Hi, the next toy for our online shop is a talking learning robot for children of two to five. They push it along a hard floor and press its twelve keys, and it tells them numbers, four shapes and four colours. It also needs a music setting and a proper off. The face should light up as it speaks. The head should turn at least 40° each way, the arms should lift forward past level and stay there, and the hands should turn right round. A normal key press mustn't knock it over.

It goes out by courier, and a cracked or shed piece comes straight back to us as a return. So it has to survive a drop of 850 mm onto a hard floor. Children will carry it by one arm, so anything they can grip must take a pull of 90 N. It must meet EN 71-1 and EN IEC 62115: nothing that fits the 31.7 mm small-parts cylinder comes off, and the batteries only come out with a tool. With its arms down and its face forward, keep it within 280 mm high, 260 mm wide and 110 mm deep, and under 650 g with batteries. It runs on 4.5 V from ordinary AA cells (up to 14.5 mm across and 50.5 mm long), and averages no more than 0.7 W while it talks.

We'll sell 100,000 a year. It's a cheap toy, so cost matters a great deal, but not at the price of returns. The factory is a normal toy works: plastics, die casting, sheet metal, turning, rubber, sewing, printing and electronics, in house or from suppliers nearby.

---

**What the brief asks of the structure**

Three loads size the robot.

- Drop: 0.56 kg × 9.81 × 0.85 m = 4.7 J, on any corner.
- Pull: 90 N at a fist. The knuckles hang about 100 mm below the shoulder axis, so a sideways pull puts 90 × 100 = 9,000 N mm into the shoulder.
- Key press: a push on the top row, 119 mm above the floor, tries to tip the toy backward.

My first mass budget is 490 g. The pieces as drawn come to about 560 g, still to be weighed, so I use 560 g where weight is the load.

**Layout: standing up to a finger**

The twelve keys fill the chest, with a mode slider above them. The body is 163 mm high and the head brings the toy to 250 mm. Two 48 mm wheels sit at the sides on one axle, 6 mm behind the centre of mass, with a small roller 37 mm ahead of the axle.

| Choice | Taken | Weighed against | Why the other loses |
|---|---|---|---|
| Rear support | second roller, 37 mm behind the axle | wheels and front roller only | tips at 5.5 N × 6 / 119 = 0.28 N; a key needs about 1 N |
| Drive | pushed by hand | a motor | voice and lamp take about 0.54 W of the 0.7 W |
| Speaker, 36 mm | in the head, behind the mouth | in the belly | only 34 mm is free between main board and roller pocket |
| Keys | one rubber mat with twelve domes | twelve soldered switches | at least 24 more joints to solder |
| Arm fixing | spigot trapped between the body shells | snap-in peg | slots for the snap weaken the section that carries 9,000 N mm |
| Holding a pose | toothed ring and plastic leaf | plain friction | its grip changes with wear and screw tightness |

With the rear roller, tipping takes 5.5 N × 43 / 119 = 2.0 N, or 1.7 N at 490 g. The roller runs less than 1 mm clear of the floor, so the toy normally rests on three points, and a key press first tips it back onto this roller.

**Shoulders that carry the toy**

Each arm ends in a hollow spigot, 16.4 mm across with a 2.5 mm wall. It runs in the body's side wall and in a second bearing 24.8 mm inboard.

- Inner bearing: 9,000 N mm / 23.8 mm between the bearings' middles = 380 N. A fork on the rear shell takes this, with legs that reach 4 mm past the axis, and a saddle on the front shell closes it. The stress in its 1.7 mm legs is still to be worked out.
- Bending at the outer bearing: 9,000 / 332 mm³ = 27 MPa, against about 40 MPa for ABS. The worst pull, square to the 110 mm line from pivot to knuckles, gives a tenth more: 30 MPa, and about 420 N at the inner bearing. The sharp corner where spigot meets drum adds a notch to this; it needs a radius, which the model lacks, and a sum that includes it.
- A 20.6 mm flange behind the 16.9 mm hole keeps the arm in.

Fourteen teeth give a click every 25.7°. The arm swings 90° back and 120° forward, and its fourth click forward is at 103°, past level. An arm's weight asks about 0.018 N m. I estimate that the acetal leaf slips at about 0.1 N m, to be tested.

**Neck and wrists**

The neck uses the same leaf. Two lugs meet the ends of notches in the body's top wall at ±45°, so the wires inside cannot wind up. The fists carry no wires and turn without end. Each has a 26 mm head behind a 21.5 mm opening, and a squeezed O-ring gives the friction.

**Keys and voice**

Each cap has a flange that overlaps its opening by 0.8 mm, so it cannot be pulled out whole. The dome's carbon pill reaches the board after 1.0 mm, and two legs stop the key at 1.4 mm.

The speaker sits on a baffle behind the visor. A duct of 23 mm bore leads to three mouth slots and keeps the cone's front apart from its back. The same baffle piece is the lamp's reflector.

**Wheels and small parts**

The axle is 3 mm steel, in forks with 3.3 mm slots. Its knurled ends are pressed into the wheels. A rubber band gives grip, and a glued disc keeps it on. The 8 mm rollers turn on 2 mm pins. They suit hard floors; their forks clear the floor by only about 1.5 mm.

**Supply and wiring**

Three AA cells lie across the back behind one door. The door has two tabs and a captive M3 screw in a metal insert. The coil springs alone give, and the flat contacts lie against the bay's end walls. A resettable fuse and a diode against reversed cells sit at the battery socket. Off is the slider's middle position, which breaks the supply.

Two wires run from the bay to the main board, and four from there to the switch board. Four more pass up the neck's 20 mm bore with a slack loop, and are tied inside the head. No two plugs have the same number of ways.

**Pieces and how they are made**

At 100,000 a year every plastic piece is injection moulded. Body, head and limbs all part at one plane, so of their twelve moulds only the body's two need side slides, for the roller forks. Shell walls are 2 mm and most ribs 1.2 mm. The domed skins of body and head have 2.5° of draft.

| Pieces | Material | Process |
|---|---|---|
| Body, head, battery door, speaker clamp | white ABS | injection moulded |
| Arms, fists, ears, wheels, discs, rollers, slider knob | orange ABS | injection moulded |
| Key caps, four shapes | ABS in four colours | injection moulded, one mould a shape |
| Reflector | green ABS | injection moulded |
| Visor | clear green PC | injection moulded, frosted inside |
| Detent leaves | acetal | injection moulded |
| Key mat; wheel bands | silicone; EPDM | pressed in moulds |
| Battery contacts; springs | DC01 steel; spring steel, both nickelled | stamped; coiled |
| Axle, roller pins | C10C steel, zinc plated | cut from wire and knurled |
| Three boards | FR4 | etched and soldered |
| Speaker cloth, pad | fabric, foam | die cut |

Bought parts are the AA cells, board components, speaker, LED, slide switch, plugs and sockets, O-rings, carbon pills, cable tie, door insert, washer and screws. Thirty-five screws are one size, 2.6 × 8 mm.

**Assembly and service**

1. Head: visor, reflector, lamp, speaker and clamp go into the front shell. Then come the ears and the rear shell.
2. Each fist is closed and laid between its arm halves. The wheels are pressed on the axle.
3. The rear body shell takes the contacts, rear roller and three leaves.
4. The front body shell lies face down in a nest. Keys, mat, boards, axle, arms and head go in from above, apart from the front roller and its pin.
5. The head's and the battery's plugs go in, the rear shell is laid on, and six screws close the body. Cells and door follow.

All the shell screws are driven from behind, so a returned toy opens the same way.

**Check against the brief**

| Target | Verdict |
|---|---|
| Twelve keys, numbers, four shapes, four colours, music, off, lit face | met in the hardware; the chip's speech, which alone gives the numbers, and tunes are still to be made and tested |
| Head 40° each way | met, 45° |
| Arms past level and stay | travel met, 120°, with a click at 103°; holding torque to be tested |
| Hands turn right round | met |
| 280 × 260 × 110 mm | met, about 250 × 230 × 97 mm |
| Under 650 g | met on estimate, about 560 g |
| 4.5 V from AA cells | met, 3 × 1.5 V; the contacts stand 56 mm apart for cells of 50.5 mm, and three cells of 14.5 mm take 46.1 mm of the bay's 46.6 mm |
| 0.7 W average | about 0.12 A × 4.5 V = 0.54 W, to be tested; peaks reach 0.35 A × 4.5 V = 1.6 W |
| Key press does not tip it | about 1 N against 1.7 to 2.0 N with the arms down, and about 0.3 N less with both held straight back, so a firmer push still tips it; to be tested |
| Rolls on hard floors | to be tested |
| 850 mm drop | to be tested |
| 90 N pull | not met at the arm's stop, about 120 MPa against about 40 MPa; arm at 30 MPa in bending before the notch, so not yet shown; its stop and every grip, including the wheels' press fit, to be tested |
| EN 71-1, EN IEC 62115: no small parts, cells need a tool | all small pieces are trapped, pressed, glued or screwed; to be tested after the drops; loudness and heating to be measured too |
| 100,000 a year | the processes suit it; cycle times, mould cavities and assembly rate still to be worked out |
| Low cost | not costed; moulds, pieces and assembly must be priced before release |

Weak spots still open:

- The wheels have no brake, so on a smooth floor a key press can also roll the toy. The axle needs a light drag, not yet designed.
- A push above 1.4 to 2.0 N on the top row, depending on weight and arms, still tips it, and a child can easily press that hard. Moving the rear roller back by the 13 mm of depth left gives only 5.5 × 56 / 119 = 2.6 N, so the keys must sit lower too.
- Left and right limbs need their own moulds. With 26 injection moulds and 35 screws, tooling and assembly time are the first places to look for savings.
- The speech chip's pad order must be checked against its bonding plan before boards are ordered.

The gravest: an arm pulled with 90 N against its stop puts at least 90 × 107 / 13 = 740 N on the tip of a small ABS lug, whose two halves, split at the seam, have 2 × 8.4 × 3.25² / 6 = 30 mm³ in bending: 740 × 4.8 / 30 = about 120 MPa, too much for ABS. The lug and the body's ribs it strikes must be made strong enough for this load before release, and a pull against each end of the swing is tested first. To stay at 40 MPa the lug needs 740 × 4.8 / 40 = 89 mm³, three times what it has, and must still pass under the top wall at 120°. At the forward end only its edge meets the ribs, 9.6 mm from the axis, so they and the 2 mm top wall above them must take 90 × 107 / 9.6 = about 1,000 N. Both shapes are still to be worked out. The model still lacks this strengthening of the lug and ribs.

design.py (build123d, millimetres) builds the pieces and their assembly, and ends with product, the parts list, where each made piece names the folder of its shop programs. Its other words: bodies: what moves as one, the first standing still; joins: how the copies of a body hold; joints: a tree, each at 0 in the pose drawn; holds_by: the pair that keeps a setting, or hand, or load; stops: copies that meet at the end of a range; rolls: how it runs on the floor; cables: drawn only; order: each copy with the way it comes from, and how far; show: about six seconds of the product at work; along: threaded on before the wire is fixed; bends: pressed aside as the other moves; in_place: wound, tied or threaded where it sits; yearly: how many are made in a year; spec: the ratings, loads, sizes and flows of such a product; turn: leaves its place by turning; tools: tool points with their payload. Part 1 of 3:

FILE: design.py
"""Talk-n-Learn talking robot: a push-along learning toy with twelve keys, a mode slider, a lit visor, a head that turns and arms that click round."""

import functools
import math
from itertools import accumulate

from build123d import *


# ---------------------------------------------------------------- mouldings in general
FRONT, REAR = -1, 1  # every shell parts at y = 0 and is drawn along y
LEFT, RIGHT = 1, -1  # the robot's own sides, as signs of x
WALL, LIMB_WALL, RIB = 2, 2, 1.2
SKIN_DRAFT, RIB_DRAFT = 2.5, 0.6
LIP_HEIGHT, LIP_INSET, LIP_PLAY = 2, 1.1, 0.15  # a tongue on the rears of body and head, a groove in their fronts
PLAY, STOUT = 0.25, 1.25  # on the radius of a moulded bearing; a spigot's wall against its shell's

# Thread-forming screws 2.6 x 8, all but the detent leaves' driven from behind
SCREW_D, SCREW_LENGTH, PILOT_D, CLEAR_D, BOSS_D = 2.6, 8, 2.1, 3, 5.2
WELL_D, WELL_WALL, WELL_FLOOR, REGISTER = 5.8, 1.2, 2, 1.2

# ---------------------------------------------------------------- body
# Each form: its outline (x, z) at the seam from bottom to top, the height it closes toward, its depth, and how full it is (sideways, upward, downward).
BODY_TOP = 163.3
TORSO = dict(outline=[(0, 26), (16, 26.3), (29, 28.5), (37.5, 35.5), (43, 51), (48.5, 78), (51.7, 104), (52, 122), (50.5, 134), (44, 143), (26, 147), (0, 147)],
             centre=88, depth={FRONT: 38, REAR: 35.5}, full=(6, 9, 18))
YOKE = dict(outline=[(0, 130.5), (25, 130.5), (42, 130.5), (50, 130.5), (54, 131), (56, 134), (55.5, 137.5), (53.8, 147), (52.4, 154), (50.5, 158.5), (47.5, 161), (42, 162.6), (28, BODY_TOP), (0, BODY_TOP)],
            centre=137, depth={FRONT: 39.8, REAR: 37.3}, full=(5.5, 7, 5), rake=0.004)
HIPS = dict(outline=[(0, 4.8), (16, 5.4), (28, 7.5), (39, 12), (49, 22), (57, 38), (61, 52), (62.7, 66), (62.3, 78), (60.5, 89), (56.5, 102), (52, 110), (43, 117), (24, 121), (0, 122)],
            centre=42, depth={FRONT: 34.3, REAR: 32.5}, full=(5.5, 2.7, 7))
FENDERS = dict(outline=[(0, 9.5), (22, 9.5), (38, 11.5), (50, 14.5), (63, 18.3), (72, 21.5), (76.8, 26), (78.6, 36), (78, 50), (76.2, 62), (73.2, 71.5), (69, 76.5), (61, 78), (48, 78), (26, 78), (0, 78)],
               centre=28, depth={FRONT: 29.5, REAR: 37}, full=(6.5, 2.5, 8))
BODY_FORMS = (TORSO, YOKE, HIPS, FENDERS)
TAIL = dict(outline=[(0, 7.5), (8, 7.6), (14.5, 9.5), (18, 16), (18, 26), (15, 34), (8.5, 38.5), (0, 39.5)], centre=17, depth={REAR: 48}, full=(6, 4, 10))  # over the rear roller
LOUVRES, LOUVRE_SIZE, LOUVRE_DEPTH = [(41 - 0.9 * k, 149 - 3.2 * k) for k in range(4)], (9.5, 1.6), 0.5
GUSSET, GUSSET_DEPTH = [(38, 106), (46, 106), (57.2, 130.3), (53.5, 139), (38, 139)], 16  # under each shoulder
BODY_SCREWS = [(s * x, z) for x, z in ((21, 140), (42, 95), (22, 37)) for s in (LEFT, RIGHT)]
BODY_SCREW_Y = -20  # where posts and wells meet

# Keys: shape, colour and place, row by row
KEY_PITCH, LAST_ROW_PITCH, ROW_PITCH, TOP_ROW_Z = 25.5, 23.2, 21.7, 119
KEY_ROWS = [[("Yellow", "triangle"), ("Blue", "square"), ("Red", "circle")],
            [("Red", "square"), ("Green", "circle"), ("Blue", "star")],
            [("Blue", "circle"), ("Yellow", "star"), ("Green", "triangle")],
            [("Green", "star"), ("Red", "triangle"), ("Yellow", "square")]]
KEY_DROP = {"circle": 0, "square": 0, "star": 0.5, "triangle": 2.3}  # of a shape's centre below its row
KEYS = [(colour, shape, (column - 1) * (LAST_ROW_PITCH if row == 3 else KEY_PITCH), TOP_ROW_Z - row * ROW_PITCH - KEY_DROP[shape])
        for row, keys in enumerate(KEY_ROWS) for column, (colour, shape) in enumerate(keys)]
KEY_SIZE, SQUARE_CORNER, TRIANGLE_R, TRIANGLE_CORNER, STAR_R, STAR_VALLEY, STAR_CORNER = 17.2, 4.5, 12, 2.2, 10.6, 6.9, 2.6
KEY_HEIGHT, KEY_CROWN_R, KEY_EDGE, KEY_WALL = 10.6, 45, 1, 1.3
KEY_FLANGE, KEY_FLANGE_T, KEY_STEM_D, KEY_RIB, KEY_PLAY, KEY_TRAVEL = 1.1, 1.1, 4.2, 2.2, 0.3, 1.4  # the pill lands after 1 of the travel, and the rubber gives the rest
KEY_LEG_D, KEY_LEG_HOLE_D = 1.8, 3  # two legs pass through the mat and end the travel on the board

# Key mat and main board
BOARD_Y, BOARD_T = -25.5, 1.2  # the front face of the main board and of the switch board
PANEL_Z, BOARD_SIZE, MAT_SIZE = 86, (70, 84), (64, 82)
BOARD_SCREWS = [(s * 12, z) for z in (108, 86, 64.5) for s in (LEFT, RIGHT)]
BOARD_CORNER, BOARD_HOLE_D, LEAD_HOLE_D = 2, 2.9, 0.9
MAT_T, DOME_HEIGHT, PLUNGER_D, PILL_D, PILL_T = 1.2, 5.6, 5, 4, 0.5
DOME_D, DOME_FOOT, DOME_RISE, DOME_WEB = 9.6, 0.8, 2.1, 0.5  # in silicone of 50 Shore A a dome folds at about 1 N; it takes 2 N on the top row to tip the robot
PILL_GAP, DOME_PRELOAD, MAT_SQUEEZE = 1.2, 0.2, 0.2  # the mat is drawn as moulded, so keys and ribs reach into it
DOME_SPOTS = [(x, z - PANEL_Z) for colour, shape, x, z in KEYS]
VENT_WIDTH, VENT_DEPTH = 1.5, 0.4
KEY_BACK_Y = BOARD_Y - DOME_HEIGHT + DOME_PRELOAD
SLEEVE_Y = KEY_BACK_Y - KEY_FLANGE_T

# Mode slider: learn, off, music. It stands at learn
SLIDER_Z, SLIDER_STEP, SLIDER_WINDOW, SLIDER_DISH = 148.6, 3, (18.6, 9.6), (25, 11)
RECESS_SIZE, RECESS_CORNER, RECESS_Z, RECESS_Y, RECESS_RAKE = (59, 40), 15, 138.5, -36.3, 10  # RECESS_Y: its floor at the slider's height
KNOB_SIZE, KNOB_HEIGHT, KNOB_PLATE, KNOB_PLATE_T = (11.5, 9), 5.2, (27, 12), 1.3
KNOB_PLAY = 0.2  # to the wall, to the switch's case and beside its lever
SWITCH_SIZE, SWITCH_LEVER, SWITCH_LEVER_HEIGHT = (16, 6.5, 5.8), 2.5, 3.5
SWITCH_PINS = [(x, y) for y in (-1.25, 1.25) for x in (-4.5, -1.5, 1.5, 4.5)]
SWITCH_BOARD_SIZE, SWITCH_BOARD_Z = (48, 13), 150.5
SWITCH_SCREWS = [(s * 20.5, SWITCH_BOARD_Z) for s in (LEFT, RIGHT)]
LINK_PADS = [(-9.7 - 2.2 * k, 148) for k in range(4)]  # the lead to the main board is soldered here

# Plugs and sockets, JST PH with 2 mm pitch: number of ways and place (x, z)
PLUG_PITCH, SOCKET_HEIGHT, MATED_HEIGHT = 2, 6.6, 8.6
BATTERY_SOCKET, LINK_SOCKET, HEAD_SOCKET = (2, 0, 75), (5, -14, 120), (4, 2, 120)  # all on the main board; the link's fifth way stays empty, so that no two plugs are alike
WIRE_D = 1.1

# Battery bay for three AA cells (IEC LR6, 14.5 x 50.5 at most)
CELL_D, CELL_LENGTH, CELL_PITCH, CELL_Y, BAY_Z = 14.3, 50.3, 15.8, 21, 76
VOLTS = 3 * 1.5
CELL_LEVELS = [BAY_Z + k * CELL_PITCH for k in (-1, 0, 1)]
BAY_SIZE, BAY_WALL, BAY_FLOOR_Y = (53.4, 46.6), 1.6, 13.7
SCOOP_X, SCOOP_SIZE = 17.5, (16, 10)  # room for a fingertip beside the top cell's plus end
WIRE_COMB, WIRE_SLOTS, WIRE_SLOT, WIRE_SLOT_FLOOR = (11, 4.5), (2, -2), 1, 0.6  # width and height of a rib behind the bay, and the slots into which the battery's wires are pressed
CONTACT_X, CONTACT_T, CONTACT_WIDTH, CONTACT_HEIGHT, CONTACT_CORNER = 28, 0.46, 10, 13, 0.25  # CONTACT_X: the face toward the cell
DIMPLE_D, DIMPLE_HEIGHT = 2.2, 0.6  # a plus nub of 1 reaches the dimple between the rails, and a reversed cell's flat end does not
LUG_WIDTH, LUG_LENGTH, BRIDGE_LUG_LENGTH, LUG_BEND = 3.6, 7, 5, 60
LUG_HOLE_AT, LUG_HOLE_D = (0, 2 - LUG_LENGTH), 1.2
SINGLE_DIMPLES = [(0, CELL_Y - BAY_FLOOR_Y)]
BRIDGE_DIMPLES = [(s * CELL_PITCH / 2, CELL_Y - BAY_FLOOR_Y) for s in (1, -1)]
SINGLE_CONTACTS = [(LEFT, CELL_LEVELS[0]), (RIGHT, CELL_LEVELS[2])]  # plus, minus
BRIDGE_CONTACTS = [(RIGHT, BAY_Z - CELL_PITCH / 2), (LEFT, BAY_Z + CELL_PITCH / 2)]
CELL_PLUS = (LEFT, RIGHT, LEFT)  # the side of each cell's plus
SPRING_D, SPRING_WIRE, SPRING_COILS, SPRING_FREE, SPRING_FITTED = 4.8, 0.45, 4, 9, 2 * CONTACT_X - DIMPLE_HEIGHT - CELL_LENGTH
DOOR_SIZE, DOOR_Z, DOOR_Y, DOOR_T, DOOR_GAP = (63, 65), 80, 33, 1.9, 0.25  # DOOR_Y: its inner face
DOOR_TAB_X, DOOR_TAB, DOOR_SCREW_Z, DOOR_CUP_D, DOOR_CUP_DEPTH, DOOR_CUP_FLOOR = 15, (8, 2.6, 1.6), 106.5, 9.4, 2.2, 1.6
DOOR_SCREW_LENGTH, WASHER_T = 6, 0.5
INSERT_KNURL_D, INSERT_HOLE_D, INSERT_LENGTH = 4.5, 4, 4  # a standard M3 heat-set insert, whose knurl melts 0.25 a side into the hole
INSERT_Y = DOOR_Y - DOOR_CUP_DEPTH - WASHER_T

# Wheels
WHEEL_R, WHEEL_X, AXLE_Y, AXLE_D, AXLE_LENGTH = 24, 48.5, 6, 3, 110  # WHEEL_X: the inner face. The axle lies 6 behind the centre of mass
AXLE_KNURL, PIN_CHAMFER = 9, 0.3
TYRE_FROM, TYRE_WIDTH, TYRE_T = 2.3, 6.7, 1.4
TYRE_STRETCH = 0.25  # on the radius
WHEEL_FACE = [(23.8, 9), (23.7, 15), (23, 17.4), (21, 18.8), (11.3, 21.2), (10.8, 23.2), (5, 24.2), (0, 24.4)]  # (r, from the inner face)
WHEEL_ROOM = [(21, TYRE_FROM), (20.8, 15.6), (19.8, 17), (9.4, 19.6), (9, 21.5), (0, 22.4)]
HUB_D, HUB_STAND, HUB_BORE, HUB_DEPTH = 7, 3.2, 2.96, 9.9
SADDLE_X, SADDLE_T, SADDLE_TOP, AXLE_SLOT, AXLE_FORK = 44, 1.6, 34, 3.3, 18  # the axle lies in a fork on each rib of the front, and the rear's ribs close the forks
WHEEL_ARCH = [(45.5, 0), (45.5, 25.2), (64, 25.2), (66.9, 24), (68.7, 21.5), (70.9, 13.6), (72.6, 13), (73.7, 6), (73.9, 0)]  # (x, r)
ARCH_LAND = {FRONT: [(3, 25), (-18.3, 21.1), (-18.3, 19), (3, 16)], REAR: [(-3, 24.6), (30.5, 22.5), (30.5, 20), (-3, 16)]}  # (y, z), cut through the fender's side so that its rim is blunt
ARCH_X, SHUT_OFF = 46, 3.5  # the arch's inner wall at the seam, and the lean of faces on which the mould shuts
ROLLER_D, ROLLER_WIDTH, ROLLER_PIN_D, FORK_GAP, FORK_T, FORK_R = 8, 10, 2, 12, 3, 2.5
ROLLER_LIFT = 0.3  # the robot stands on its side wheels and front roller; the rear roller runs just clear, and lands when it is pushed back
ROLLERS = {FRONT: (-31, ROLLER_D / 2), REAR: (43, ROLLER_D / 2 + ROLLER_LIFT)}  # (y, z)
ROLLER_PIN_LENGTH = FORK_GAP + 2 * FORK_T

# ---------------------------------------------------------------- click joints
# Each slips at about 0.1 N m; an arm's weight asks 0.018. The bearings' play takes 0.25 of the preload
TEETH, TOOTH_DEPTH, RING_WIDTH = 14, 0.7, 3
LEAF_WIDTH, LEAF_T, LEAF_NOSE_R, LEAF_NOSE, LEAF_PRELOAD = 9, 1.2, 2, 1.8, 0.55
LEAF_SCREW_AT, LEAF_PEG_AT, LEAF_POST_D, LEAF_PEG_D = -21.5, 13.5, 3.6, 1.8  # from the nose: one end is screwed to the body's rear, and the other slides on a peg

# ---------------------------------------------------------------- head, about its own centre
HEAD_Z = 206
HEAD = dict(outline=[(0, -40.5), (20, -40), (34, -38), (42.5, -35), (51.5, -28), (56.5, -21), (59.5, -10), (60.3, 2), (59, 13), (56, 20), (51, 26.5), (42.5, 33.5), (25, 41), (0, 44)],
            centre=0, depth={FRONT: 49, REAR: 44}, full=(2.3, 2.3, 2.6))
WINDOW = [(0, -5.4), (14.5, -6.8), (28, -11.2), (34.7, -14), (39.2, -15.2), (43, -13.4), (44.8, -7.7), (44.3, 2.4), (41.9, 12.4), (37.4, 17.8), (30.6, 19.8), (20, 18.2), (10.5, 16.8), (0, 16.4)]
BEZEL = [(0, -7.6), (15, -9.2), (29, -14.7), (37, -19.3), (43, -21.5), (47.5, -19), (49.4, -10), (48.3, 3), (45, 14.5), (40, 21.3), (33.5, 23.6), (21, 21.3), (11, 19.5), (0, 19)]
BEZEL_DEPTH, BEZEL_WALL, VISOR_FLANGE, VISOR_BACK = 2, 3.4, 2, 4.7  # depths under the skin
MOUTH_Z, MOUTH_PITCH, MOUTH_SLOT = -25.8, 4.3, (2.6, 10)
EAR_Z, EAR_R, EAR_X, EAR_FACE_R, EAR_FACE_X, EAR_GROOVE_PITCH = -3, 16, 63.7, 12, 70.3, 3
EAR_NECK_R, EAR_FLANGE_R, EAR_BORE_R, EAR_WALL = 12.3, 13.8, 10.7, 1.6
COLLAR_R = 26.7
NECK_R, NECK_FLANGE_R, NECK_RING_R, NECK_RANGE = 12.5, 15.5, 14.2, 45
NECK_FLANGE_Z, NECK_RING_Z, NECK_SADDLE_Z, NECK_LUG = 158.8, 151, 140, (6, 20)  # above the floor; the width and reach of the two lugs
HEAD_SCREWS = [(s * x, z) for x, z in ((31, 28.5), (33, -26)) for s in (LEFT, RIGHT)]
HEAD_SCREW_Y = -12
# Reflector, lamp and speaker
REFLECTOR_Y, REFLECTOR_T = -19, 1.4
LAMP_SCREWS = [(s * 11, 24.5) for s in (LEFT, RIGHT)]
BAFFLE_SCREWS = [(s * 21, -24.5) for s in (LEFT, RIGHT)]
LED_Z, LED_PITCH, LAMP_BOARD_SIZE, LAMP_BOARD_Z, LAMP_BOARD_T = 9.5, 2.54, (30, 22), 17.3, 1
LED_PINS = [(s * LED_PITCH / 2, LED_Z) for s in (LEFT, RIGHT)]
LAMP_PADS = [(s * 1.5, LAMP_SCREWS[0][1]) for s in (LEFT, RIGHT)]
SPEAKER_D, SPEAKER_DEPTH, SPEAKER_Z, SPEAKER_SEAT, MAGNET_D = 36, 5, -14, 2.5, 15
SPEAKER_TAGS = [(s * 4, -12) for s in (1, -1)]
SOUND_HOLE_D, SOUND_HOLE_Z, CLOTH_D, CLOTH_T = 17.5, -21.6, 22, 0.5
DUCT_D = 23  # the bore of a tube from the mouth to the baffle, which keeps the cone's front from its back
CLAMP_SCREWS, CLAMP_T = [(s * 23.8, SPEAKER_Z) for s in (LEFT, RIGHT)], 1.8
TONGUE_WIDTH, TIE_DROP, TIE_WIDTH, TIE_T = 5, 18, 2.5, 1  # the head's wires are tied to a tongue of the clamp
BAFFLE_Y = REFLECTOR_Y + REFLECTOR_T
PAD_D, PAD_T, PAD_SQUEEZE = 12, 3, 1
CLAMP_Y = BAFFLE_Y + SPEAKER_SEAT + SPEAKER_DEPTH + PAD_T - PAD_SQUEEZE

# ---------------------------------------------------------------- the left arm, about its pivot on the yoke's side
SHOULDER, SHOULDER_TILT, SHOULDER_GAP = (53.8, 147), 10, 0.6  # the axis rises outward
DRUM_AT, DRUM_TILT, DRUM_R, DRUM_BAND = (9, 3.5), -14, 20.2, 10.5
UPPER_ARM_AT, UPPER_ARM_TILT, ARM_R = (23, -7.6), -31.5, 11.5
ELBOW_AT, ELBOW_TILT, ELBOW_R = (36.8, -18.9), 107, 15.2  # it stands proud of the upper arm all round
WRIST_AT, FOREARM_TILT, FOREARM_LENGTH = (41.8, -64.7), 5.6, 45
CUFF = [(5.9, 19.2), (13, 18), (20, 15.4), (26.5, ARM_R + 0.2)]  # (up from the wrist, r)
CUFF_RIB = (5.6, 7, 36, 1.7)  # width, from, to, height
ARM_SCREWS = [(14, 2), (40, -46)]
SPIGOT_R, SPIGOT_LENGTH, SHOULDER_FLANGE_R, SHOULDER_RING_R = 8.2, 27, 10.3, 10.5
SHOULDER_FLANGE_U, SHOULDER_LUG_U, SHOULDER_RING_U, SHOULDER_SADDLE_U = -4.3, -8.1, -18, -24.8  # along the axis
SPIGOT_BRACE, SPIGOT_BRACE_U = (18.5, 2.2), -5  # crossed ribs in the bore carry the torque when the arm is forced against its stop
# The inner bearing is a fork of the body's rear, whose legs reach past the axis; a shallow saddle of the front closes it. It bears the 380 N that a pull of 90 N at the fist gives
SHOULDER_SADDLE = {FRONT: (RIB, -13.8, 22), REAR: (1.7, -24, 22)}  # thickness, and from below the axis to above it
SHOULDER_FORK, SHOULDER_FORK_TOP, SHOULDER_BRACE = 4, 15, 7  # how far the legs pass the seam, how high the upper one reaches, and the width of the lower one's flange
SHOULDER_LUG, SHOULDER_RANGE = (6.5, 13, 8.4), (-90, 120)  # the lug's width, reach and length, and the arm's swing back and forward
# The left fist, about its wrist
FIST = [(-13, -33.3), (1.5, -36), (16.7, -33.7), (16.7, -3.2), (3.5, -3.2), (0.5, -5.2), (-13.3, -5.2)]
FIST_DEPTH, FIST_EDGE = 12.5, 2.6
THUMB_AT, THUMB_SIZE, THUMB_DEPTH = (-5.7, -13.6), (21.4, 12.4), {FRONT: 14.8, REAR: 5}
GRIP_AT, GRIP_SIZE, GRIP_DEPTH = (0, -23.2), (9.8, 5.8), 3.6  # the hollow inside the curled fingers
FIST_SCREWS = [(-4.5, -14), (8.2, -26.2)]
WRIST_R, WRIST_FLANGE_R, WRIST_PEG_R, WRIST_RING_V, WRIST_CORD, WRIST_SQUEEZE = 10.5, 13, 7, 5.5, 1.5, 0.25  # O-ring 14 x 1.5, fitted with silicone grease so that it slips at about 0.04 N m


# ================================================================ tools of the drawing board
UPRIGHT = (Align.CENTER, Align.CENTER, Align.MIN)
HANGING = (Align.CENTER, Align.CENTER, Align.MAX)


def tan(degrees):
    return math.tan(math.radians(degrees))


def level(y):
    """The plane at y, whose coordinates are x and z."""
    return Plane.XZ.offset(-y)


def half(side):
    """All that lies on that side of the seam."""
    return Solid.make_box(400, 100, 600, Plane((-200, min(0, 100 * side), -300)))


def fused(solids):
    first, *rest = solids
    return first.fuse(*rest) if rest else first


def with_mirror(solid):
    return [solid, solid.mirror(Plane.YZ)]


def rounded(size, corner=0, at=(0, 0)):
    """A rectangle with round corners."""
    with BuildSketch() as sketch:
        with Locations(at):
            if not corner:
                Rectangle(*size)
            elif 2 * corner < min(size):
                RectangleRounded(*size, corner)
            else:
                SlotOverall(max(size), min(size), rotation=90 * (size[1] > size[0]))
    return sketch.face()


def polygon(points):
    return Face(Wire.make_polygon([(*p, 0) for p in points]))


def grown_face(face, by):
    return Face(face.outer_wire().offset_2d(by, kind=Kind.INTERSECTION)) if by else face


def drafted(face, y0, y1, draft=0):
    """The face, laid at y0 and drawn to y1. It narrows on its way by the draft, or widens if that is negative."""
    if draft < 0:
        return drafted(grown_face(face, abs(y1 - y0) * tan(-draft)), y1, y0, -draft)
    face, way = face if face.normal_at().Z > 0 else -face, Vector(0, 0, abs(y1 - y0))
    prism = Solid.extrude_taper(face, way, draft) if draft else Solid.extrude(face, way)
    return level(y0) * (prism if y1 < y0 else prism.mirror(Plane.XY))


def rib(size, at, tip, side):
    """A rib of that size at its tip, which widens toward the shell on that side."""
    return drafted(rounded(size, at=at), tip, 45 * side, -RIB_DRAFT)


def peg(at, y0, y1, d, draft=-RIB_DRAFT):
    """A round post or hole along y, d across at y0."""
    plane, length = Plane((at[0], y0, at[1]), z_dir=(0, y1 - y0, 0)), abs(y1 - y0)
    return Solid.make_cone(d / 2, d / 2 - length * tan(draft), length, plane) if draft else Solid.make_cylinder(d / 2, length, plane)


def turned(profile, at=(0, 0), angle=0):
    """A profile of (along, r), or a face of it, revolved about an axis that lies in the seam, at that angle to x."""
    face = profile if isinstance(profile, Face) else polygon(profile)
    return Solid.revolve(Plane.XZ * face, 360, Axis.X).moved(Location((at[0], 0, at[1]), (0, -angle, 0)))


def bore(r, start, end, at=(0, 0), angle=0):
    """A round opening whose axis lies in the seam."""
    return turned([(start, 0), (start, r), (end, r), (end + r / 2.5, 0)], at, angle)


def both_sides(points):
    return [*points, *((-x, z) for x, z in points[-2:0:-1])]


def grown(points, by):
    """The points of a closed curve, moved outward."""
    moved = []
    for a, p, b in zip(*([Vector(q) for q in ring] for ring in ([points[-1], *points[:-1]], points, [*points[1:], points[0]]))):
        way = ((p - a) / (p - a).length ** 2 + (b - p) / (b - p).length ** 2).normalized()
        moved.append((p.X + by * way.Y, p.Y - by * way.X))
    return moved


def closed_curve(points, outline):
    """A smooth loop through the points, paced as the outline is, so that loops of one outline loft evenly."""
    ring = both_sides(outline)
    steps = [0, *accumulate(math.dist(p, q) for p, q in zip(ring, [*ring[1:], ring[0]]))]
    return Wire([Edge.make_spline([Vector(p) for p in points], periodic=True, parameters=steps)])


def outline_face(outline, by=0):
    return Face(closed_curve(grown(both_sides(outline), by), outline))


def dome(side, inset, outline, centre, depth, full, rake=0, past=3):
    """One side of a form, less the inset: its outline shrinks from past the seam to the full depth, and is lofted through these contours."""
    points, deep, contours = grown(both_sides(outline), -inset), depth[side] - inset, []
    reach = (max(x for x, z in points), max(z for x, z in points) - centre, centre - min(z for x, z in points))
    for share in (-past / deep, 0.08, 0.24, 0.4, 0.55, 0.68, 0.79, 0.875, 0.935, 0.972, 0.991, 0.998, 0.9998):
        across, up, down = [(1 - max(share, 0) ** n) ** (1 / n) * (1 - tan(SKIN_DRAFT) * share * deep / r) for n, r in zip(full, reach)]
        spots = [(x * across, (z - centre) * (up if z > centre else down)) for x, z in points]
        contours.append(closed_curve([(x, side * share * deep * (1 - rake * z), centre + z) for x, z in spots], outline))
    return Solid.make_loft(contours)


def depth_at(solid, at, side):
    """The y at which the solid ends on that side."""
    hits = [hit for face in solid.faces() for hit, normal in face.find_intersection_points(Axis((at[0], 0, at[1]), (0, 1, 0)))]
    return side * max(side * hit.Y for hit in hits)


def seam_face(forms, inset):
    return fused([outline_face(form["outline"], -inset) for form in forms]).clean().face()


def tongue(forms):
    return drafted(seam_face(forms, LIP_INSET), 0.5, -LIP_HEIGHT)


def groove(forms):
    return drafted(seam_face(forms, LIP_INSET - LIP_PLAY), 1, -LIP_HEIGHT - 0.2) - drafted(seam_face(forms, WALL + LIP_PLAY), 2, -4)


def pilot(at, top, floor):
    """The blind hole for a screw, with a lead-in."""
    return peg(at, top, floor, PILOT_D, RIB_DRAFT) + peg(at, top, top + math.copysign(0.5, floor - top), SCREW_D + 0.2, 40)


def well_wall(at, y):
    return peg(at, y, 50, WELL_D + 2 * WELL_WALL)


def well(at, y):
    """The recess of a screw in a rear shell, whose floor lies on its post at y."""
    return peg(at, y + WELL_FLOOR, 50, WELL_D) + peg(at, y - 0.01, y + WELL_FLOOR + 1, CLEAR_D, 0)


def click_ring(r):
    """A ring of shallow teeth about x. A crest lies on the seam, so both halves leave their moulds."""
    star = polygon([((r - TOOTH_DEPTH * (k % 2)) * math.sin(k * math.pi / TEETH), (r - TOOTH_DEPTH * (k % 2)) * math.cos(k * math.pi / TEETH)) for k in range(2 * TEETH)])
    wide, narrow = RING_WIDTH / 2 + 0.35 * r / 10, RING_WIDTH / 2 - 0.35 * r / 10
    return Solid.extrude(Plane.YZ.offset(-4) * star, (8, 0, 0)) & turned([(-wide, 0), (-narrow, r + 1), (narrow, r + 1), (wide, 0)])


def leaf_y(ring_r):
    """The back of a detent leaf whose nose lies between two teeth, bent by its preload."""
    return ring_r - TOOTH_DEPTH + LEAF_NOSE + LEAF_T - LEAF_PRELOAD


def leaf_posts(at, way, ring_r):
    """The boss for a leaf's screw, and the post with its peg."""
    boss, post = [(at[0] + along * way[0], at[1] + along * way[1]) for along in (LEAF_SCREW_AT, LEAF_PEG_AT)]
    y = leaf_y(ring_r)
    return [peg(boss, y, 45, BOSS_D) - pilot(boss, y, depth_at(body_form(REAR, WALL), boss, REAR) - 0.3), peg(post, y, 45, LEAF_POST_D) + peg(post, y - LEAF_T - 1.2, y + 1, LEAF_PEG_D, 0)]


# ================================================================ body
AT_SHOULDER = Location((SHOULDER[0], 0, SHOULDER[1]), (0, -SHOULDER_TILT, 0))  # x runs along the left shoulder's axis
AT_RECESS = Location((0, RECESS_Y, SLIDER_Z), (-RECESS_RAKE, 0, 0))  # y runs into the slider's floor
AT_KNOB = AT_RECESS * Location((-SLIDER_STEP, WALL + KNOB_PLAY, 0.2), (90, 0, 0))
LUG_AXIS, LUG_ALLOWANCE = Axis((0, -BAY_WALL, 2 * CONTACT_T), (1, 0, 0)), math.radians(LUG_BEND) * 1.5 * CONTACT_T
FORK_FACES = {side: Plane((FORK_GAP / 2, y, 0), z_dir=(1, -side * tan(1), 0)) for side, (y, z) in ROLLERS.items()}


@functools.cache
def body_form(side, inset):
    """Torso, yoke, hips, fenders, tail and shoulder gussets as one solid. It runs a little past the seam."""
    with BuildPart() as form:
        for k, part in enumerate(BODY_FORMS if side == FRONT else (*BODY_FORMS, TAIL)):
            add(dome(side, inset, past=3 + k / 2, **part))
        add(with_mirror(drafted(grown_face(polygon(GUSSET), 0.2 - inset), -2.6 * side, (GUSSET_DEPTH - inset) * side, 5)))
    return form.part.solid()


def slider_recess(under=0):
    """The shallow field round the slider, or the wall's inside under it."""
    size = (RECESS_SIZE[0] + 2 * under, RECESS_SIZE[1] + 2 * under)
    return AT_RECESS * drafted(rounded(size, RECESS_CORNER + under, (0, RECESS_Z - SLIDER_Z + RECESS_SIZE[1] / 2)), under, -6, -35)


def louvres():
    with BuildPart() as grooves:
        add([each for at in LOUVRES for each in with_mirror(drafted(rounded(LOUVRE_SIZE, LOUVRE_SIZE[1] / 2, at), -42, -26))])
        add(dome(FRONT, LOUVRE_DEPTH, **YOKE), mode=Mode.SUBTRACT)
    return grooves.part


def roller_pocket(under=0):
    """The hollow in the underside over the front roller, or the wall's inside over it."""
    r, x = ROLLER_D / 2 + 0.5 + under, FORK_GAP / 2 - 0.2 + under
    with BuildPart() as pocket:
        with BuildSketch(Plane.YZ):
            with Locations(ROLLERS[FRONT]):
                Circle(r)
                Polygon((0, r - 0.01), (-10, r + 0.5), (-10, -r), (0, -r), align=None)
        extrude(amount=x, both=True)
    return pocket.part


def wheel_arch(side):
    """The room of the left wheel. In the rear it is drawn out from the axle to past the seam."""
    far, drum = ARCH_X + 35 * tan(SHUT_OFF), turned(WHEEL_ARCH, (0, WHEEL_R))
    with BuildPart() as arch:
        add(Pos(0, AXLE_Y, 0) * (drum & half(side)))
        if side == REAR:
            add(drafted(polygon([(x, WHEEL_R + r) for x, r in WHEEL_ARCH[1:]] + [(x, WHEEL_R - r) for x, r in WHEEL_ARCH[-2:0:-1]]), -LIP_HEIGHT - 1, AXLE_Y))
        add(Solid.extrude(Plane.YZ.offset(60) * polygon(ARCH_LAND[side]), (25, 0, 0)))
        with BuildSketch(Plane.XY.offset(-10)):
            Polygon((ARCH_X - 5 * tan(SHUT_OFF), -5 * side), (far, 35 * side), (75, 35 * side), (80, -5 * side), align=None)
        extrude(amount=70, mode=Mode.INTERSECT)
    return arch.part


def neck_notch():
    """The top wall's notch for the neck's left lug, under the collar. Its ends are the neck's stops."""
    width, reach = NECK_LUG
    apex, roof = -(width / 2 + 0.1) / math.sin(math.radians(NECK_RANGE)), BODY_TOP + 1
    with BuildPart() as notch:
        with BuildSketch(Plane.XY.offset(BODY_TOP - 4)):
            Circle(reach + 2 * PLAY)
            Polygon((apex, 0), (apex + 30, -30 * tan(NECK_RANGE)), (apex + 30, 30 * tan(NECK_RANGE)), align=None, mode=Mode.INTERSECT)
        extrude(amount=6)
        with BuildSketch(Plane.YZ):
            Polygon((0, roof), (-30, roof - 30 * tan(SHUT_OFF)), (0, 0), (30, roof - 30 * tan(SHUT_OFF)), align=None)
        extrude(amount=30, mode=Mode.INTERSECT)
    return notch.part


def body_notches(side):
    """Openings at the seam for neck, shoulders and wheels."""
    neck = fused([bore(NECK_R + PLAY, BODY_TOP - 5, BODY_TOP + 1.2, angle=90), *with_mirror(neck_notch())])
    return [neck, *with_mirror(AT_SHOULDER * bore(SPIGOT_R + PLAY, -5, 1)), *with_mirror(wheel_arch(side))]


def fork_slot(x, y, z, width, mouth):
    """A round-ended slot through a rib that stands across x. It opens at the y of its mouth, with a lead-in."""
    r, way = width / 2, math.copysign(1, mouth - y)
    edge = [(y, r), (mouth - 0.7 * way, r + 0.05), (mouth + 0.3 * way, r + 0.8)]
    with BuildPart() as slot:
        with BuildSketch(Plane.YZ.offset(x)):
            with BuildLine():
                Polyline(*[(v, z + half_width) for v, half_width in edge], *[(v, z - half_width) for v, half_width in edge[::-1]])
                ThreePointArc((y, z - r), (y - way * r, z), (y, z + r))
            make_face()
        extrude(amount=2, both=True)
    return slot.part


def shoulder_saddle(side):
    """The inner bearing of the left shoulder, along its axis. It runs up into the top wall."""
    (thick, low, high), u = SHOULDER_SADDLE[side], SHOULDER_SADDLE_U
    with BuildPart() as saddle:
        if side == REAR:
            add(rib((thick, high - low), (u, (high + low) / 2), -SHOULDER_FORK, REAR))
            add(rib((SHOULDER_BRACE, RIB), (u - SHOULDER_BRACE / 2, low + 2), 0, REAR))
            add(drafted(rounded((6, 20), at=(u, SHOULDER_FORK_TOP + 10)), 0, -SHOULDER_FORK - 1), mode=Mode.SUBTRACT)
            add(fork_slot(u, 0, 0, 2 * (SPIGOT_R + PLAY), -SHOULDER_FORK), mode=Mode.SUBTRACT)
        else:
            add(rib((thick, high - low), (u, (high + low) / 2), -SHOULDER_FORK - PLAY, FRONT))
            add(bore(SPIGOT_R + PLAY, u - 4, u + 4), mode=Mode.SUBTRACT)
    return saddle.part


def shoulder_ribs(side):
    """The inner bearing of the left shoulder, and the two ribs that stop its lug."""
    width, reach, length = SHOULDER_LUG
    swing = math.radians(abs(SHOULDER_RANGE[side == FRONT]) - 90)
    stop = reach * math.sin(swing) + width / 2 * math.cos(swing) + 0.1
    stops = [rib((RIB + 0.2, 20), (SHOULDER_LUG_U - u, stop + 10), side * (SPIGOT_R + 0.6) * math.cos(swing), side) for u in (-1.1, 2.4)]
    return [AT_SHOULDER * part for part in (shoulder_saddle(side), *stops)]


def neck_saddle(width, side):
    return rib((width, RIB), (0, NECK_SADDLE_Z), 0, side) - bore(NECK_R + PLAY, NECK_SADDLE_Z - 4, NECK_SADDLE_Z + 4, angle=90)


def axle_saddle(side):
    """The left rib of the axle. The front's stands past the seam as a fork, and the rear's is cut back to close it."""
    tip = AXLE_Y + AXLE_SLOT / 2
    with BuildPart() as saddle:
        add(rib((SADDLE_T, SADDLE_TOP), (SADDLE_X, SADDLE_TOP / 2), tip if side == FRONT else 0, side))
        if side == FRONT:
            add(drafted(rounded((4, AXLE_FORK + 2), at=(SADDLE_X, AXLE_FORK / 2 - 1)), 0, tip + 1, -3), mode=Mode.SUBTRACT)
            add(fork_slot(SADDLE_X, AXLE_Y, WHEEL_R, AXLE_SLOT, tip), mode=Mode.SUBTRACT)
        else:
            add(drafted(rounded((4, SADDLE_TOP), at=(SADDLE_X, AXLE_FORK + SADDLE_TOP / 2)), tip + 0.1, -1, -5), mode=Mode.SUBTRACT)
    return saddle.part


def fork_lug(side):
    """The left lug of a roller's fork. Its inner face leans for the draw."""
    web = [(FORK_R, 0), (-FORK_R * 0.8, -FORK_R * 0.6), (-FORK_R - 4.5, 3.5), (-FORK_R - 4.5, 7), (-1, 7)]
    with BuildPart() as lug:
        with BuildSketch(Plane.YZ.offset(FORK_GAP / 2 - 1)):
            with Locations(ROLLERS[side]):
                Circle(FORK_R)
                Polygon(*[(side * y, z) for y, z in web][::-side], align=None)
                Circle(ROLLER_PIN_D / 2 - 0.008, mode=Mode.SUBTRACT)
        extrude(amount=FORK_T + 1)
        split(bisect_by=FORK_FACES[side])
    return lug.part


@functools.cache
def key_outline(shape):
    with BuildSketch() as outline:
        if shape == "circle":
            Circle(KEY_SIZE / 2)
        elif shape == "square":
            RectangleRounded(KEY_SIZE, KEY_SIZE, SQUARE_CORNER)
        elif shape == "triangle":
            RegularPolygon(TRIANGLE_R, 3, rotation=90)
            fillet(outline.vertices(), TRIANGLE_CORNER)
        else:
            Polygon(*[Vector(0, STAR_VALLEY if k % 2 else STAR_R).rotate(Axis.Z, 36 * k) for k in range(10)], align=None)
            fillet(outline.vertices(), STAR_CORNER)
    return outline.face()


def key_foot(shape):
    """Where the rib under a key stands, which runs in a slot of its sleeve and keeps the key's face upright."""
    return key_outline(shape).outer_wire().closest_points((0, -KEY_SIZE / 3, 0))[0].Y


def key_legs(shape):
    """Where a key's legs stand, under its wall."""
    wall = grown_face(key_outline(shape), -0.3).outer_wire()
    return [tuple(wall.closest_points((s * KEY_SIZE / 2, -KEY_DROP[shape], 0))[0])[:2] for s in (1, -1)]


def key_prisms(by, y0, y1, draft):
    return [Pos(x, 0, z) * drafted(grown_face(key_outline(shape), by), y0, y1, draft) for colour, shape, x, z in KEYS]


@functools.cache
def make_body_front():
    room, least = body_form(FRONT, WALL), SCREW_LENGTH - BOARD_T + 0.8  # the least depth of a pilot hole
    posts = [(at, BODY_SCREW_Y) for at in BODY_SCREWS] + [(at, BOARD_Y) for at in BOARD_SCREWS + SWITCH_SCREWS]
    free = room - slider_recess(WALL)  # the pilot holes end short of the wall, which the slider's field sets back
    with BuildPart() as inside:
        add([peg(at, top, -45, BOSS_D) for at, top in posts])
        add(key_prisms(KEY_PLAY + RIB, SLEEVE_Y, -40, -1))
        (x, top), (_, bottom) = BOARD_SCREWS[0], BOARD_SCREWS[-1]
        add(with_mirror(rib((RIB, top - bottom), (x, (top + bottom) / 2), BOARD_Y - MAT_T + MAT_SQUEEZE, FRONT)))  # these hold the mat on the board
        add([each for part in (*shoulder_ribs(FRONT), axle_saddle(FRONT)) for each in with_mirror(part)])
        add(neck_saddle(19, FRONT))
        add([slider_recess(WALL), roller_pocket(WALL - 0.4)])
        add(body_form(FRONT, WALL / 2) + half(REAR), mode=Mode.INTERSECT)
    with BuildPart() as shell:
        add(body_form(FRONT, 0))
        add(half(FRONT), mode=Mode.INTERSECT)
        add(with_mirror(fork_lug(FRONT)))
        add(room, mode=Mode.SUBTRACT)
        add(inside.part)
        add([slider_recess(), roller_pocket(), louvres()], mode=Mode.SUBTRACT)
        add(AT_RECESS * Solid.make_loft([level(y) * rounded(size, size[1] / 2).outer_wire() for y, size in ((-0.1, SLIDER_DISH), (0.8, (SLIDER_WINDOW[0] - 0.4, SLIDER_WINDOW[1] - 0.4)))], True), mode=Mode.SUBTRACT)
        add(drafted(rounded(SLIDER_WINDOW, SLIDER_WINDOW[1] / 2, (0, SLIDER_Z)), -42, -30), mode=Mode.SUBTRACT)
        add(key_prisms(KEY_PLAY, SLEEVE_Y + 0.5, -42, 0.8), mode=Mode.SUBTRACT)
        add([drafted(rounded((RIB + 0.4, 4), at=(x, z + key_foot(shape))), SLEEVE_Y + 0.5, SLEEVE_Y - KEY_RIB - 0.2) for colour, shape, x, z in KEYS], mode=Mode.SUBTRACT)
        add([pilot(at, top, min(depth_at(free, at, FRONT) + 0.3, top - least) if at not in SWITCH_SCREWS else top - least) for at, top in posts], mode=Mode.SUBTRACT)
        add(groove(BODY_FORMS), mode=Mode.SUBTRACT)
        add(body_notches(FRONT), mode=Mode.SUBTRACT)
    return shell.part


def contact_slots():
    """For each battery contact a slot behind two rails in the bay's end wall, and a slit through the floor for its lug."""
    plates = [(side, z, CONTACT_WIDTH) for side, z in SINGLE_CONTACTS] + [(side, z, CONTACT_WIDTH + CELL_PITCH) for side, z in BRIDGE_CONTACTS]
    sections = [rounded((CONTACT_T + 0.2, width + 0.3), at=(side * (CONTACT_X + CONTACT_T / 2 - 0.1), z)) for side, z, width in plates]
    sections += [rounded((2, width - 2.6), at=(side * (CONTACT_X - 0.8), z)) for side, z, width in plates]
    slits = [drafted(rounded((1.1, LUG_WIDTH + 0.6), at=(side * (CONTACT_X + CONTACT_T - 0.52), z)), BAY_FLOOR_Y - BAY_WALL, BAY_FLOOR_Y + 0.5) for side, z, width in plates]
    return [drafted(section, BAY_FLOOR_Y, DOOR_Y + 0.5, -RIB_DRAFT) for section in sections] + slits


def finger_scoop(wall=0):
    """The bay's recess for a fingertip, or the wall round it. It is as deep as the bay."""
    width, height = SCOOP_SIZE
    return drafted(rounded((width + 2 * wall, 2 * (height + wall)), 6 + wall, (SCOOP_X, BAY_Z + BAY_SIZE[1] / 2)), BAY_FLOOR_Y - wall, DOOR_Y + 0.5, -RIB_DRAFT)


def wire_comb():
    """It holds the battery's wires apart in the middle of the body, so that their slack reaches no post, seam or joint."""
    floor = BAY_FLOOR_Y - BAY_WALL
    with BuildPart() as comb:
        add(drafted(rounded((WIRE_COMB[0], RIB), at=(0, BAY_Z)), floor - WIRE_COMB[1], floor + 0.5, -RIB_DRAFT))
        for x in WIRE_SLOTS:
            add(drafted(rounded((WIRE_SLOT, 4), at=(x, BAY_Z)), floor - WIRE_SLOT_FLOOR, floor - WIRE_COMB[1] - 1, -RIB_DRAFT), mode=Mode.SUBTRACT)
            add(drafted(rounded((WIRE_SLOT, 4), at=(x, BAY_Z)), floor - WIRE_COMB[1] + 0.9, floor - WIRE_COMB[1] - 0.1, -25), mode=Mode.SUBTRACT)
    return comb.part


@functools.cache
def bay_hollow():
    """Battery bay, door rebate and the seat of the door's screw."""
    door = (DOOR_SIZE[0] + 2 * DOOR_GAP, DOOR_SIZE[1] + 2 * DOOR_GAP)
    with BuildPart() as hollow:
        add(drafted(rounded(BAY_SIZE, 1, (0, BAY_Z)), BAY_FLOOR_Y, DOOR_Y + 0.5, -RIB_DRAFT))
        add([*contact_slots(), finger_scoop()])
        add([drafted(rounded((BAY_SIZE[0] - 14, 1), at=(0, BAY_Z + s * CELL_PITCH / 2)), CELL_Y, BAY_FLOOR_Y - 1, -RIB_DRAFT) for s in (1, -1)], mode=Mode.SUBTRACT)
        add(drafted(rounded(door, 3 + DOOR_GAP, (0, DOOR_Z)), DOOR_Y, 40, -3))
        add(peg((0, DOOR_SCREW_Z), DOOR_Y - DOOR_CUP_DEPTH, DOOR_Y + 0.5, DOOR_CUP_D + 0.4, -3))
        add(peg((0, DOOR_SCREW_Z), INSERT_Y, DOOR_Y, 6.6, -3))
        add(peg((0, DOOR_SCREW_Z), INSERT_Y - INSERT_LENGTH - 1.2, DOOR_Y, INSERT_HOLE_D - 0.02, 0))
    return hollow.part


def tab_windows():
    """The door's tabs reach through these, under the shell."""
    return with_mirror(drafted(rounded((DOOR_TAB[0] + 0.6, 6.6), at=(DOOR_TAB_X, DOOR_Z - DOOR_SIZE[1] / 2 - 0.3)), DOOR_Y, DOOR_Y - 3, -3))


@functools.cache
def make_body_rear():
    ring = (AT_SHOULDER * Pos(SHOULDER_RING_U, 0, 0)).position
    up = Vector(0, 0, 1).rotate(Axis.Y, -SHOULDER_TILT)
    with BuildPart() as inside:
        add([well_wall(at, BODY_SCREW_Y) for at in BODY_SCREWS])
        add(drafted(rounded((2 * (CONTACT_X + CONTACT_T + BAY_WALL - 0.2), BAY_SIZE[1] + 2 * BAY_WALL), 2, (0, BAY_Z)), BAY_FLOOR_Y - BAY_WALL, 40, -RIB_DRAFT))
        add(drafted(rounded((DOOR_SIZE[0] + 4, DOOR_SIZE[1] + 4), 5, (0, DOOR_Z)), DOOR_Y - BAY_WALL, 40, -3))
        add(peg((0, DOOR_SCREW_Z), INSERT_Y - BAY_WALL, 40, DOOR_CUP_D + 3.6, -3))
        add(peg((0, DOOR_SCREW_Z), INSERT_Y - INSERT_LENGTH - 2.6, 40, 2 * INSERT_KNURL_D))
        add([finger_scoop(BAY_WALL), wire_comb()])
        add([each for part in (*shoulder_ribs(REAR), axle_saddle(REAR), *leaf_posts((ring.X, ring.Z), (up.X, up.Z), SHOULDER_RING_R)) for each in with_mirror(part)])
        add(neck_saddle(2 * BODY_SCREWS[0][0], REAR))
        add(leaf_posts((0, NECK_RING_Z), (1, 0), NECK_RING_R))
        add(body_form(REAR, WALL / 2) + half(FRONT), mode=Mode.INTERSECT)
    with BuildPart() as shell:
        add(body_form(REAR, 0))
        add(half(REAR), mode=Mode.INTERSECT)
        add(tongue(BODY_FORMS))
        add(with_mirror(fork_lug(REAR)))
        add(body_form(REAR, WALL), mode=Mode.SUBTRACT)
        add(inside.part)
        add([well(at, BODY_SCREW_Y) for at in BODY_SCREWS], mode=Mode.SUBTRACT)
        add(bay_hollow(), mode=Mode.SUBTRACT)
        add(tab_windows(), mode=Mode.SUBTRACT)
        add(body_notches(REAR), mode=Mode.SUBTRACT)
    return shell.part


@functools.cache
def make_battery_door():
    """z points out of the back; the inner face lies at z = 0."""
    bottom, screw = -DOOR_SIZE[1] / 2, (0, DOOR_SCREW_Z - DOOR_Z)
    with BuildPart() as door:
        add(rounded(DOOR_SIZE, 3))
        extrude(amount=DOOR_T, taper=3)
        with BuildSketch():  # two ribs hold the cells down
            with Locations((-DOOR_TAB_X, BAY_Z - DOOR_Z), (DOOR_TAB_X, BAY_Z - DOOR_Z)):
                Rectangle(RIB + 0.1, 2 * CELL_PITCH + 6)
        extrude(amount=CELL_Y + CELL_D / 2 + 0.3 - DOOR_Y, taper=1)
        with BuildSketch():
            with Locations((-DOOR_TAB_X, bottom - DOOR_TAB[1]), (DOOR_TAB_X, bottom - DOOR_TAB[1])):
                RectangleRounded(DOOR_TAB[0], DOOR_TAB[1] + 2, 1, align=(Align.CENTER, Align.MIN))
            with Locations(screw):
                Circle(DOOR_CUP_D / 2)
        extrude(amount=-DOOR_TAB[2], taper=3)
        with Locations((*screw, -DOOR_CUP_DEPTH)):
            Cone(DOOR_CUP_D / 2 - 0.4, DOOR_CUP_D / 2 - 0.3, 1, align=(Align.CENTER, Align.CENTER, Align.MIN))
        with Locations((*screw, DOOR_T)):
            CounterBoreHole(3.3 / 2, 6.3 / 2, DOOR_T + DOOR_CUP_DEPTH - DOOR_CUP_FLOOR)
    return door.part


def contact_outline(width, lug):
    """A battery contact, flat: y rises from the bay's floor, and the lug goes through it."""
    x, u = width / 2, LUG_WIDTH / 2
    edge = [(u - 0.6, -lug), (u, 0.6 - lug), (u, 0), (x - 1, 0), (x, 1), (x, CONTACT_HEIGHT - 1), (x - 1, CONTACT_HEIGHT)]
    return [*edge, *((-u, v) for u, v in edge[::-1])]


def flat_contact(width, lug, dimples, eyes=()):
    """A contact as it is stamped. Its dimples face the cells and its back lies on the bay's end wall: only the coil springs give."""
    with BuildPart() as contact:
        with BuildSketch() as blank:
            Polygon(*contact_outline(width, lug), align=None)
            fillet(blank.vertices(), CONTACT_CORNER)
            for at in eyes:
                with Locations(at):
                    Circle(LUG_HOLE_D / 2, mode=Mode.SUBTRACT)
        extrude(amount=CONTACT_T)
        for z, mode in ((0, Mode.ADD), (CONTACT_T, Mode.SUBTRACT)):
            with Locations(*[(*at, z) for at in dimples]):
                Cone(DIMPLE_D / 2, DIMPLE_D / 2 + DIMPLE_HEIGHT, DIMPLE_HEIGHT, align=HANGING, mode=mode)
    return contact.part


def bent_lug(shape):
    """Where the end of a flat lug comes to lie when it is bent over behind the bay's floor."""
    return shape.translate((0, LUG_ALLOWANCE, 0)).rotate(LUG_AXIS, -LUG_BEND)


def set_contact(flat):
    with BuildPart() as contact:
        add(flat)
        split(bisect_by=Plane.XZ.offset(BAY_WALL), keep=Keep.BOTTOM)
        with BuildSketch(Plane.XZ.offset(BAY_WALL)):
            Rectangle(LUG_WIDTH, CONTACT_T, align=(Align.CENTER, Align.MIN))
        revolve(axis=LUG_AXIS.reverse(), revolution_arc=LUG_BEND)
        add(bent_lug(flat.split(Plane.XZ.offset(BAY_WALL + LUG_ALLOWANCE), Keep.TOP)))
    return contact.part


def single_blank():
    return flat_contact(CONTACT_WIDTH, LUG_LENGTH, SINGLE_DIMPLES, [LUG_HOLE_AT])


def bridge_blank():
    return flat_contact(CONTACT_WIDTH + CELL_PITCH, BRIDGE_LUG_LENGTH, BRIDGE_DIMPLES)


@functools.cache
def make_single_contact():
    return set_contact(single_blank())


@functools.cache
def make_bridge_contact():
    return set_contact(bridge_blank())


@functools.cache
def make_contact_spring():
    """The room that its coils take at the fitted length"""
    with BuildPart() as spring:
        Cylinder(SPRING_D / 2, SPRING_FITTED, align=UPRIGHT)
        Cylinder(SPRING_D / 2 - SPRING_WIRE, SPRING_FITTED, align=UPRIGHT, mode=Mode.SUBTRACT)
    return spring.part


@functools.cache
def make_detent_leaf():
    """It rests with its back (z = 0) on two posts, and its nose lies in a click ring."""
    start, end = LEAF_SCREW_AT - 3, LEAF_PEG_AT + 0.5
    with BuildPart() as leaf:
        with BuildSketch():
            with Locations(((start + end) / 2, 0)):
                RectangleRounded(end - start, LEAF_WIDTH, 1)
            with Locations((LEAF_SCREW_AT, 0)):
                Circle(CLEAR_D / 2, mode=Mode.SUBTRACT)
            with Locations((LEAF_PEG_AT + 1, 0)):
                SlotCenterToCenter(2, LEAF_PEG_D + 0.3, mode=Mode.SUBTRACT)
        extrude(amount=LEAF_T)
        with BuildSketch(Plane.XZ):
            with Locations((0, LEAF_T + LEAF_NOSE - LEAF_NOSE_R)):
                Circle(LEAF_NOSE_R)
            split(bisect_by=Plane.XZ.offset(-LEAF_T / 2), keep=Keep.BOTTOM)
        extrude(amount=RING_WIDTH / 2 + 1, both=True)
    return leaf.part

# ================================================================ keys and slider
@functools.cache
def make_key(shape):
    """A hollow, crowned cap with a flange, a stem and two legs. The flange's back lies at z = 0."""
    outline = key_outline(shape)
    with BuildPart() as hollow:
        extrude(grown_face(outline, -KEY_WALL), amount=KEY_HEIGHT, dir=(0, 0, 1), taper=0.8)
        with Locations(Location((0, 0, KEY_HEIGHT - KEY_CROWN_R), (90, 0, -90))):
            Sphere(KEY_CROWN_R - KEY_WALL - 0.2, mode=Mode.INTERSECT)
        Cone(KEY_STEM_D / 2, KEY_STEM_D / 2 + 0.15, KEY_HEIGHT, align=UPRIGHT, mode=Mode.SUBTRACT)
        Cone(KEY_STEM_D / 2 - 1, KEY_STEM_D / 2 - 1.1, KEY_HEIGHT - KEY_WALL - 0.2, align=UPRIGHT)
    with BuildPart() as key:
        extrude(grown_face(outline, 0.05), amount=KEY_HEIGHT + 1, dir=(0, 0, 1), taper=0.8)
        with Locations(Location((0, 0, KEY_HEIGHT - KEY_CROWN_R), (90, 0, -90))):
            Sphere(KEY_CROWN_R, mode=Mode.INTERSECT)
        fillet(key.faces().filter_by(GeomType.SPHERE).edges(), KEY_EDGE)
        extrude(grown_face(outline, KEY_FLANGE), amount=KEY_FLANGE_T, dir=(0, 0, 1))
        with Locations((0, key_foot(shape) - 0.3, 0)):
            Box(RIB, 1.4, KEY_FLANGE_T + KEY_RIB, align=UPRIGHT)
        add(hollow.part, mode=Mode.SUBTRACT)
        with Locations(*key_legs(shape)):
            Cone(KEY_LEG_D / 2 - 0.08, KEY_LEG_D / 2, BOARD_Y - KEY_BACK_Y - KEY_TRAVEL, align=HANGING)
    return key.part


def make_circle_key():
    return make_key("circle")


def make_square_key():
    return make_key("square")


def make_triangle_key():
    return make_key("triangle")


def make_star_key():
    return make_key("star")


@functools.cache
def make_key_mat():
    """Twelve domes on a sheet that lies on the board at z = 0. Channels let the air out."""
    plunger, neck, foot, tip = PLUNGER_D / 2, PILL_D / 2 + 0.2, DOME_D / 2, PILL_GAP + PILL_T
    slope = DOME_RISE / (foot - neck)
    skin = DOME_FOOT + DOME_WEB * math.hypot(1, slope)  # the height of the web's outside over its foot
    with BuildPart() as button:
        with BuildSketch(Plane.XZ):
            Polygon((0, tip), (PILL_D / 2, tip), (neck, DOME_FOOT + DOME_RISE), (foot, DOME_FOOT), (foot, 0), (foot + 0.8, 0), (foot + 0.8, MAT_T), (foot + (skin - MAT_T) / slope, MAT_T),
                    (plunger, skin + (foot - plunger) * slope), (plunger - 0.1, DOME_HEIGHT), (0, DOME_HEIGHT), align=None)
        revolve(axis=Axis.Z)
    with BuildPart() as mat:
        with BuildSketch():
            RectangleRounded(*MAT_SIZE, 3)
            with Locations(*DOME_SPOTS):
                Circle(foot + 0.6, mode=Mode.SUBTRACT)
            with Locations(*[(x, z - PANEL_Z) for x, z in BOARD_SCREWS]):
                Circle(BOSS_D / 2 + 0.15, mode=Mode.SUBTRACT)
            with Locations(*[(x + u, z - PANEL_Z + v) for colour, shape, x, z in KEYS for u, v in key_legs(shape) if abs(x + u) < MAT_SIZE[0] / 2]):
                Circle(KEY_LEG_HOLE_D / 2, mode=Mode.SUBTRACT)
        extrude(amount=MAT_T)
        with Locations(*DOME_SPOTS):
            add(button.part)
        with BuildSketch():
            with Locations(*[(0, TOP_ROW_Z - PANEL_Z - row * ROW_PITCH - 1) for row in range(len(KEY_ROWS))]):
                Rectangle(MAT_SIZE[0], VENT_WIDTH)
        extrude(amount=VENT_DEPTH, mode=Mode.SUBTRACT)
    return mat.part


@functools.cache
def make_slider_knob():
    """The plate's face lies at z = 0. Two blades behind it take the switch's lever between them."""
    back = BOARD_Y - SWITCH_SIZE[2] - KNOB_PLAY - AT_KNOB.position.Y
    with BuildPart() as knob:
        extrude(rounded(KNOB_SIZE, KNOB_SIZE[1] / 2), amount=KNOB_HEIGHT, taper=4)
        fillet(knob.faces().sort_by(Axis.Z)[-1].edges(), 2.4)
        extrude(rounded(KNOB_PLATE, 2), amount=-KNOB_PLATE_T, taper=3)
        with BuildSketch(Plane.XY.offset(-KNOB_PLATE_T)):
            SlotOverall(KNOB_SIZE[0] - 2.8, KNOB_SIZE[1] - 2.8)
        extrude(amount=KNOB_HEIGHT - 0.6, taper=5, mode=Mode.SUBTRACT)
        with BuildSketch(Plane.XY.offset(KNOB_HEIGHT - 1.6)):
            with GridLocations(SWITCH_LEVER + KNOB_PLAY + RIB + 0.2, 0, 2, 1):
                Rectangle(RIB + 0.3, KNOB_SIZE[1] - 3)
        extrude(amount=-KNOB_HEIGHT - 2, taper=1)
        split(bisect_by=Plane((0, 0, -back / math.cos(math.radians(RECESS_RAKE))), z_dir=(0, -tan(RECESS_RAKE), 1)))
    return knob.part


def bare_board(size, thickness, centre_z, screws, leads=()):
    """A board seen from behind, where its parts are: x runs against the robot's x."""
    with BuildPart() as board:
        with BuildSketch():
            RectangleRounded(*size, BOARD_CORNER)
            with Locations(*[(-x, z - centre_z) for x, z in screws]):
                Circle(BOARD_HOLE_D / 2, mode=Mode.SUBTRACT)
            for x, z in leads:
                with Locations((-x, z - centre_z)):
                    Circle(LEAD_HOLE_D / 2, mode=Mode.SUBTRACT)
        extrude(amount=thickness)
    return board.part


@functools.cache
def make_main_board():
    return bare_board(BOARD_SIZE, BOARD_T, PANEL_Z, BOARD_SCREWS)


@functools.cache
def make_switch_board():
    return bare_board(SWITCH_BOARD_SIZE, BOARD_T, SWITCH_BOARD_Z, SWITCH_SCREWS, [(x, SLIDER_Z + y) for x, y in SWITCH_PINS] + LINK_PADS)


@functools.cache
def make_lamp_board():
    return bare_board(LAMP_BOARD_SIZE, LAMP_BOARD_T, LAMP_BOARD_Z, LAMP_SCREWS, LED_PINS + LAMP_PADS)


# ================================================================ wheels
def revolved(profile):
    """A profile of (r, z) revolved about z."""
    with BuildPart() as part:
        with BuildSketch(Plane.XZ):
            Polygon(*profile, align=None)
        revolve(axis=Axis.Z)
    return part.part
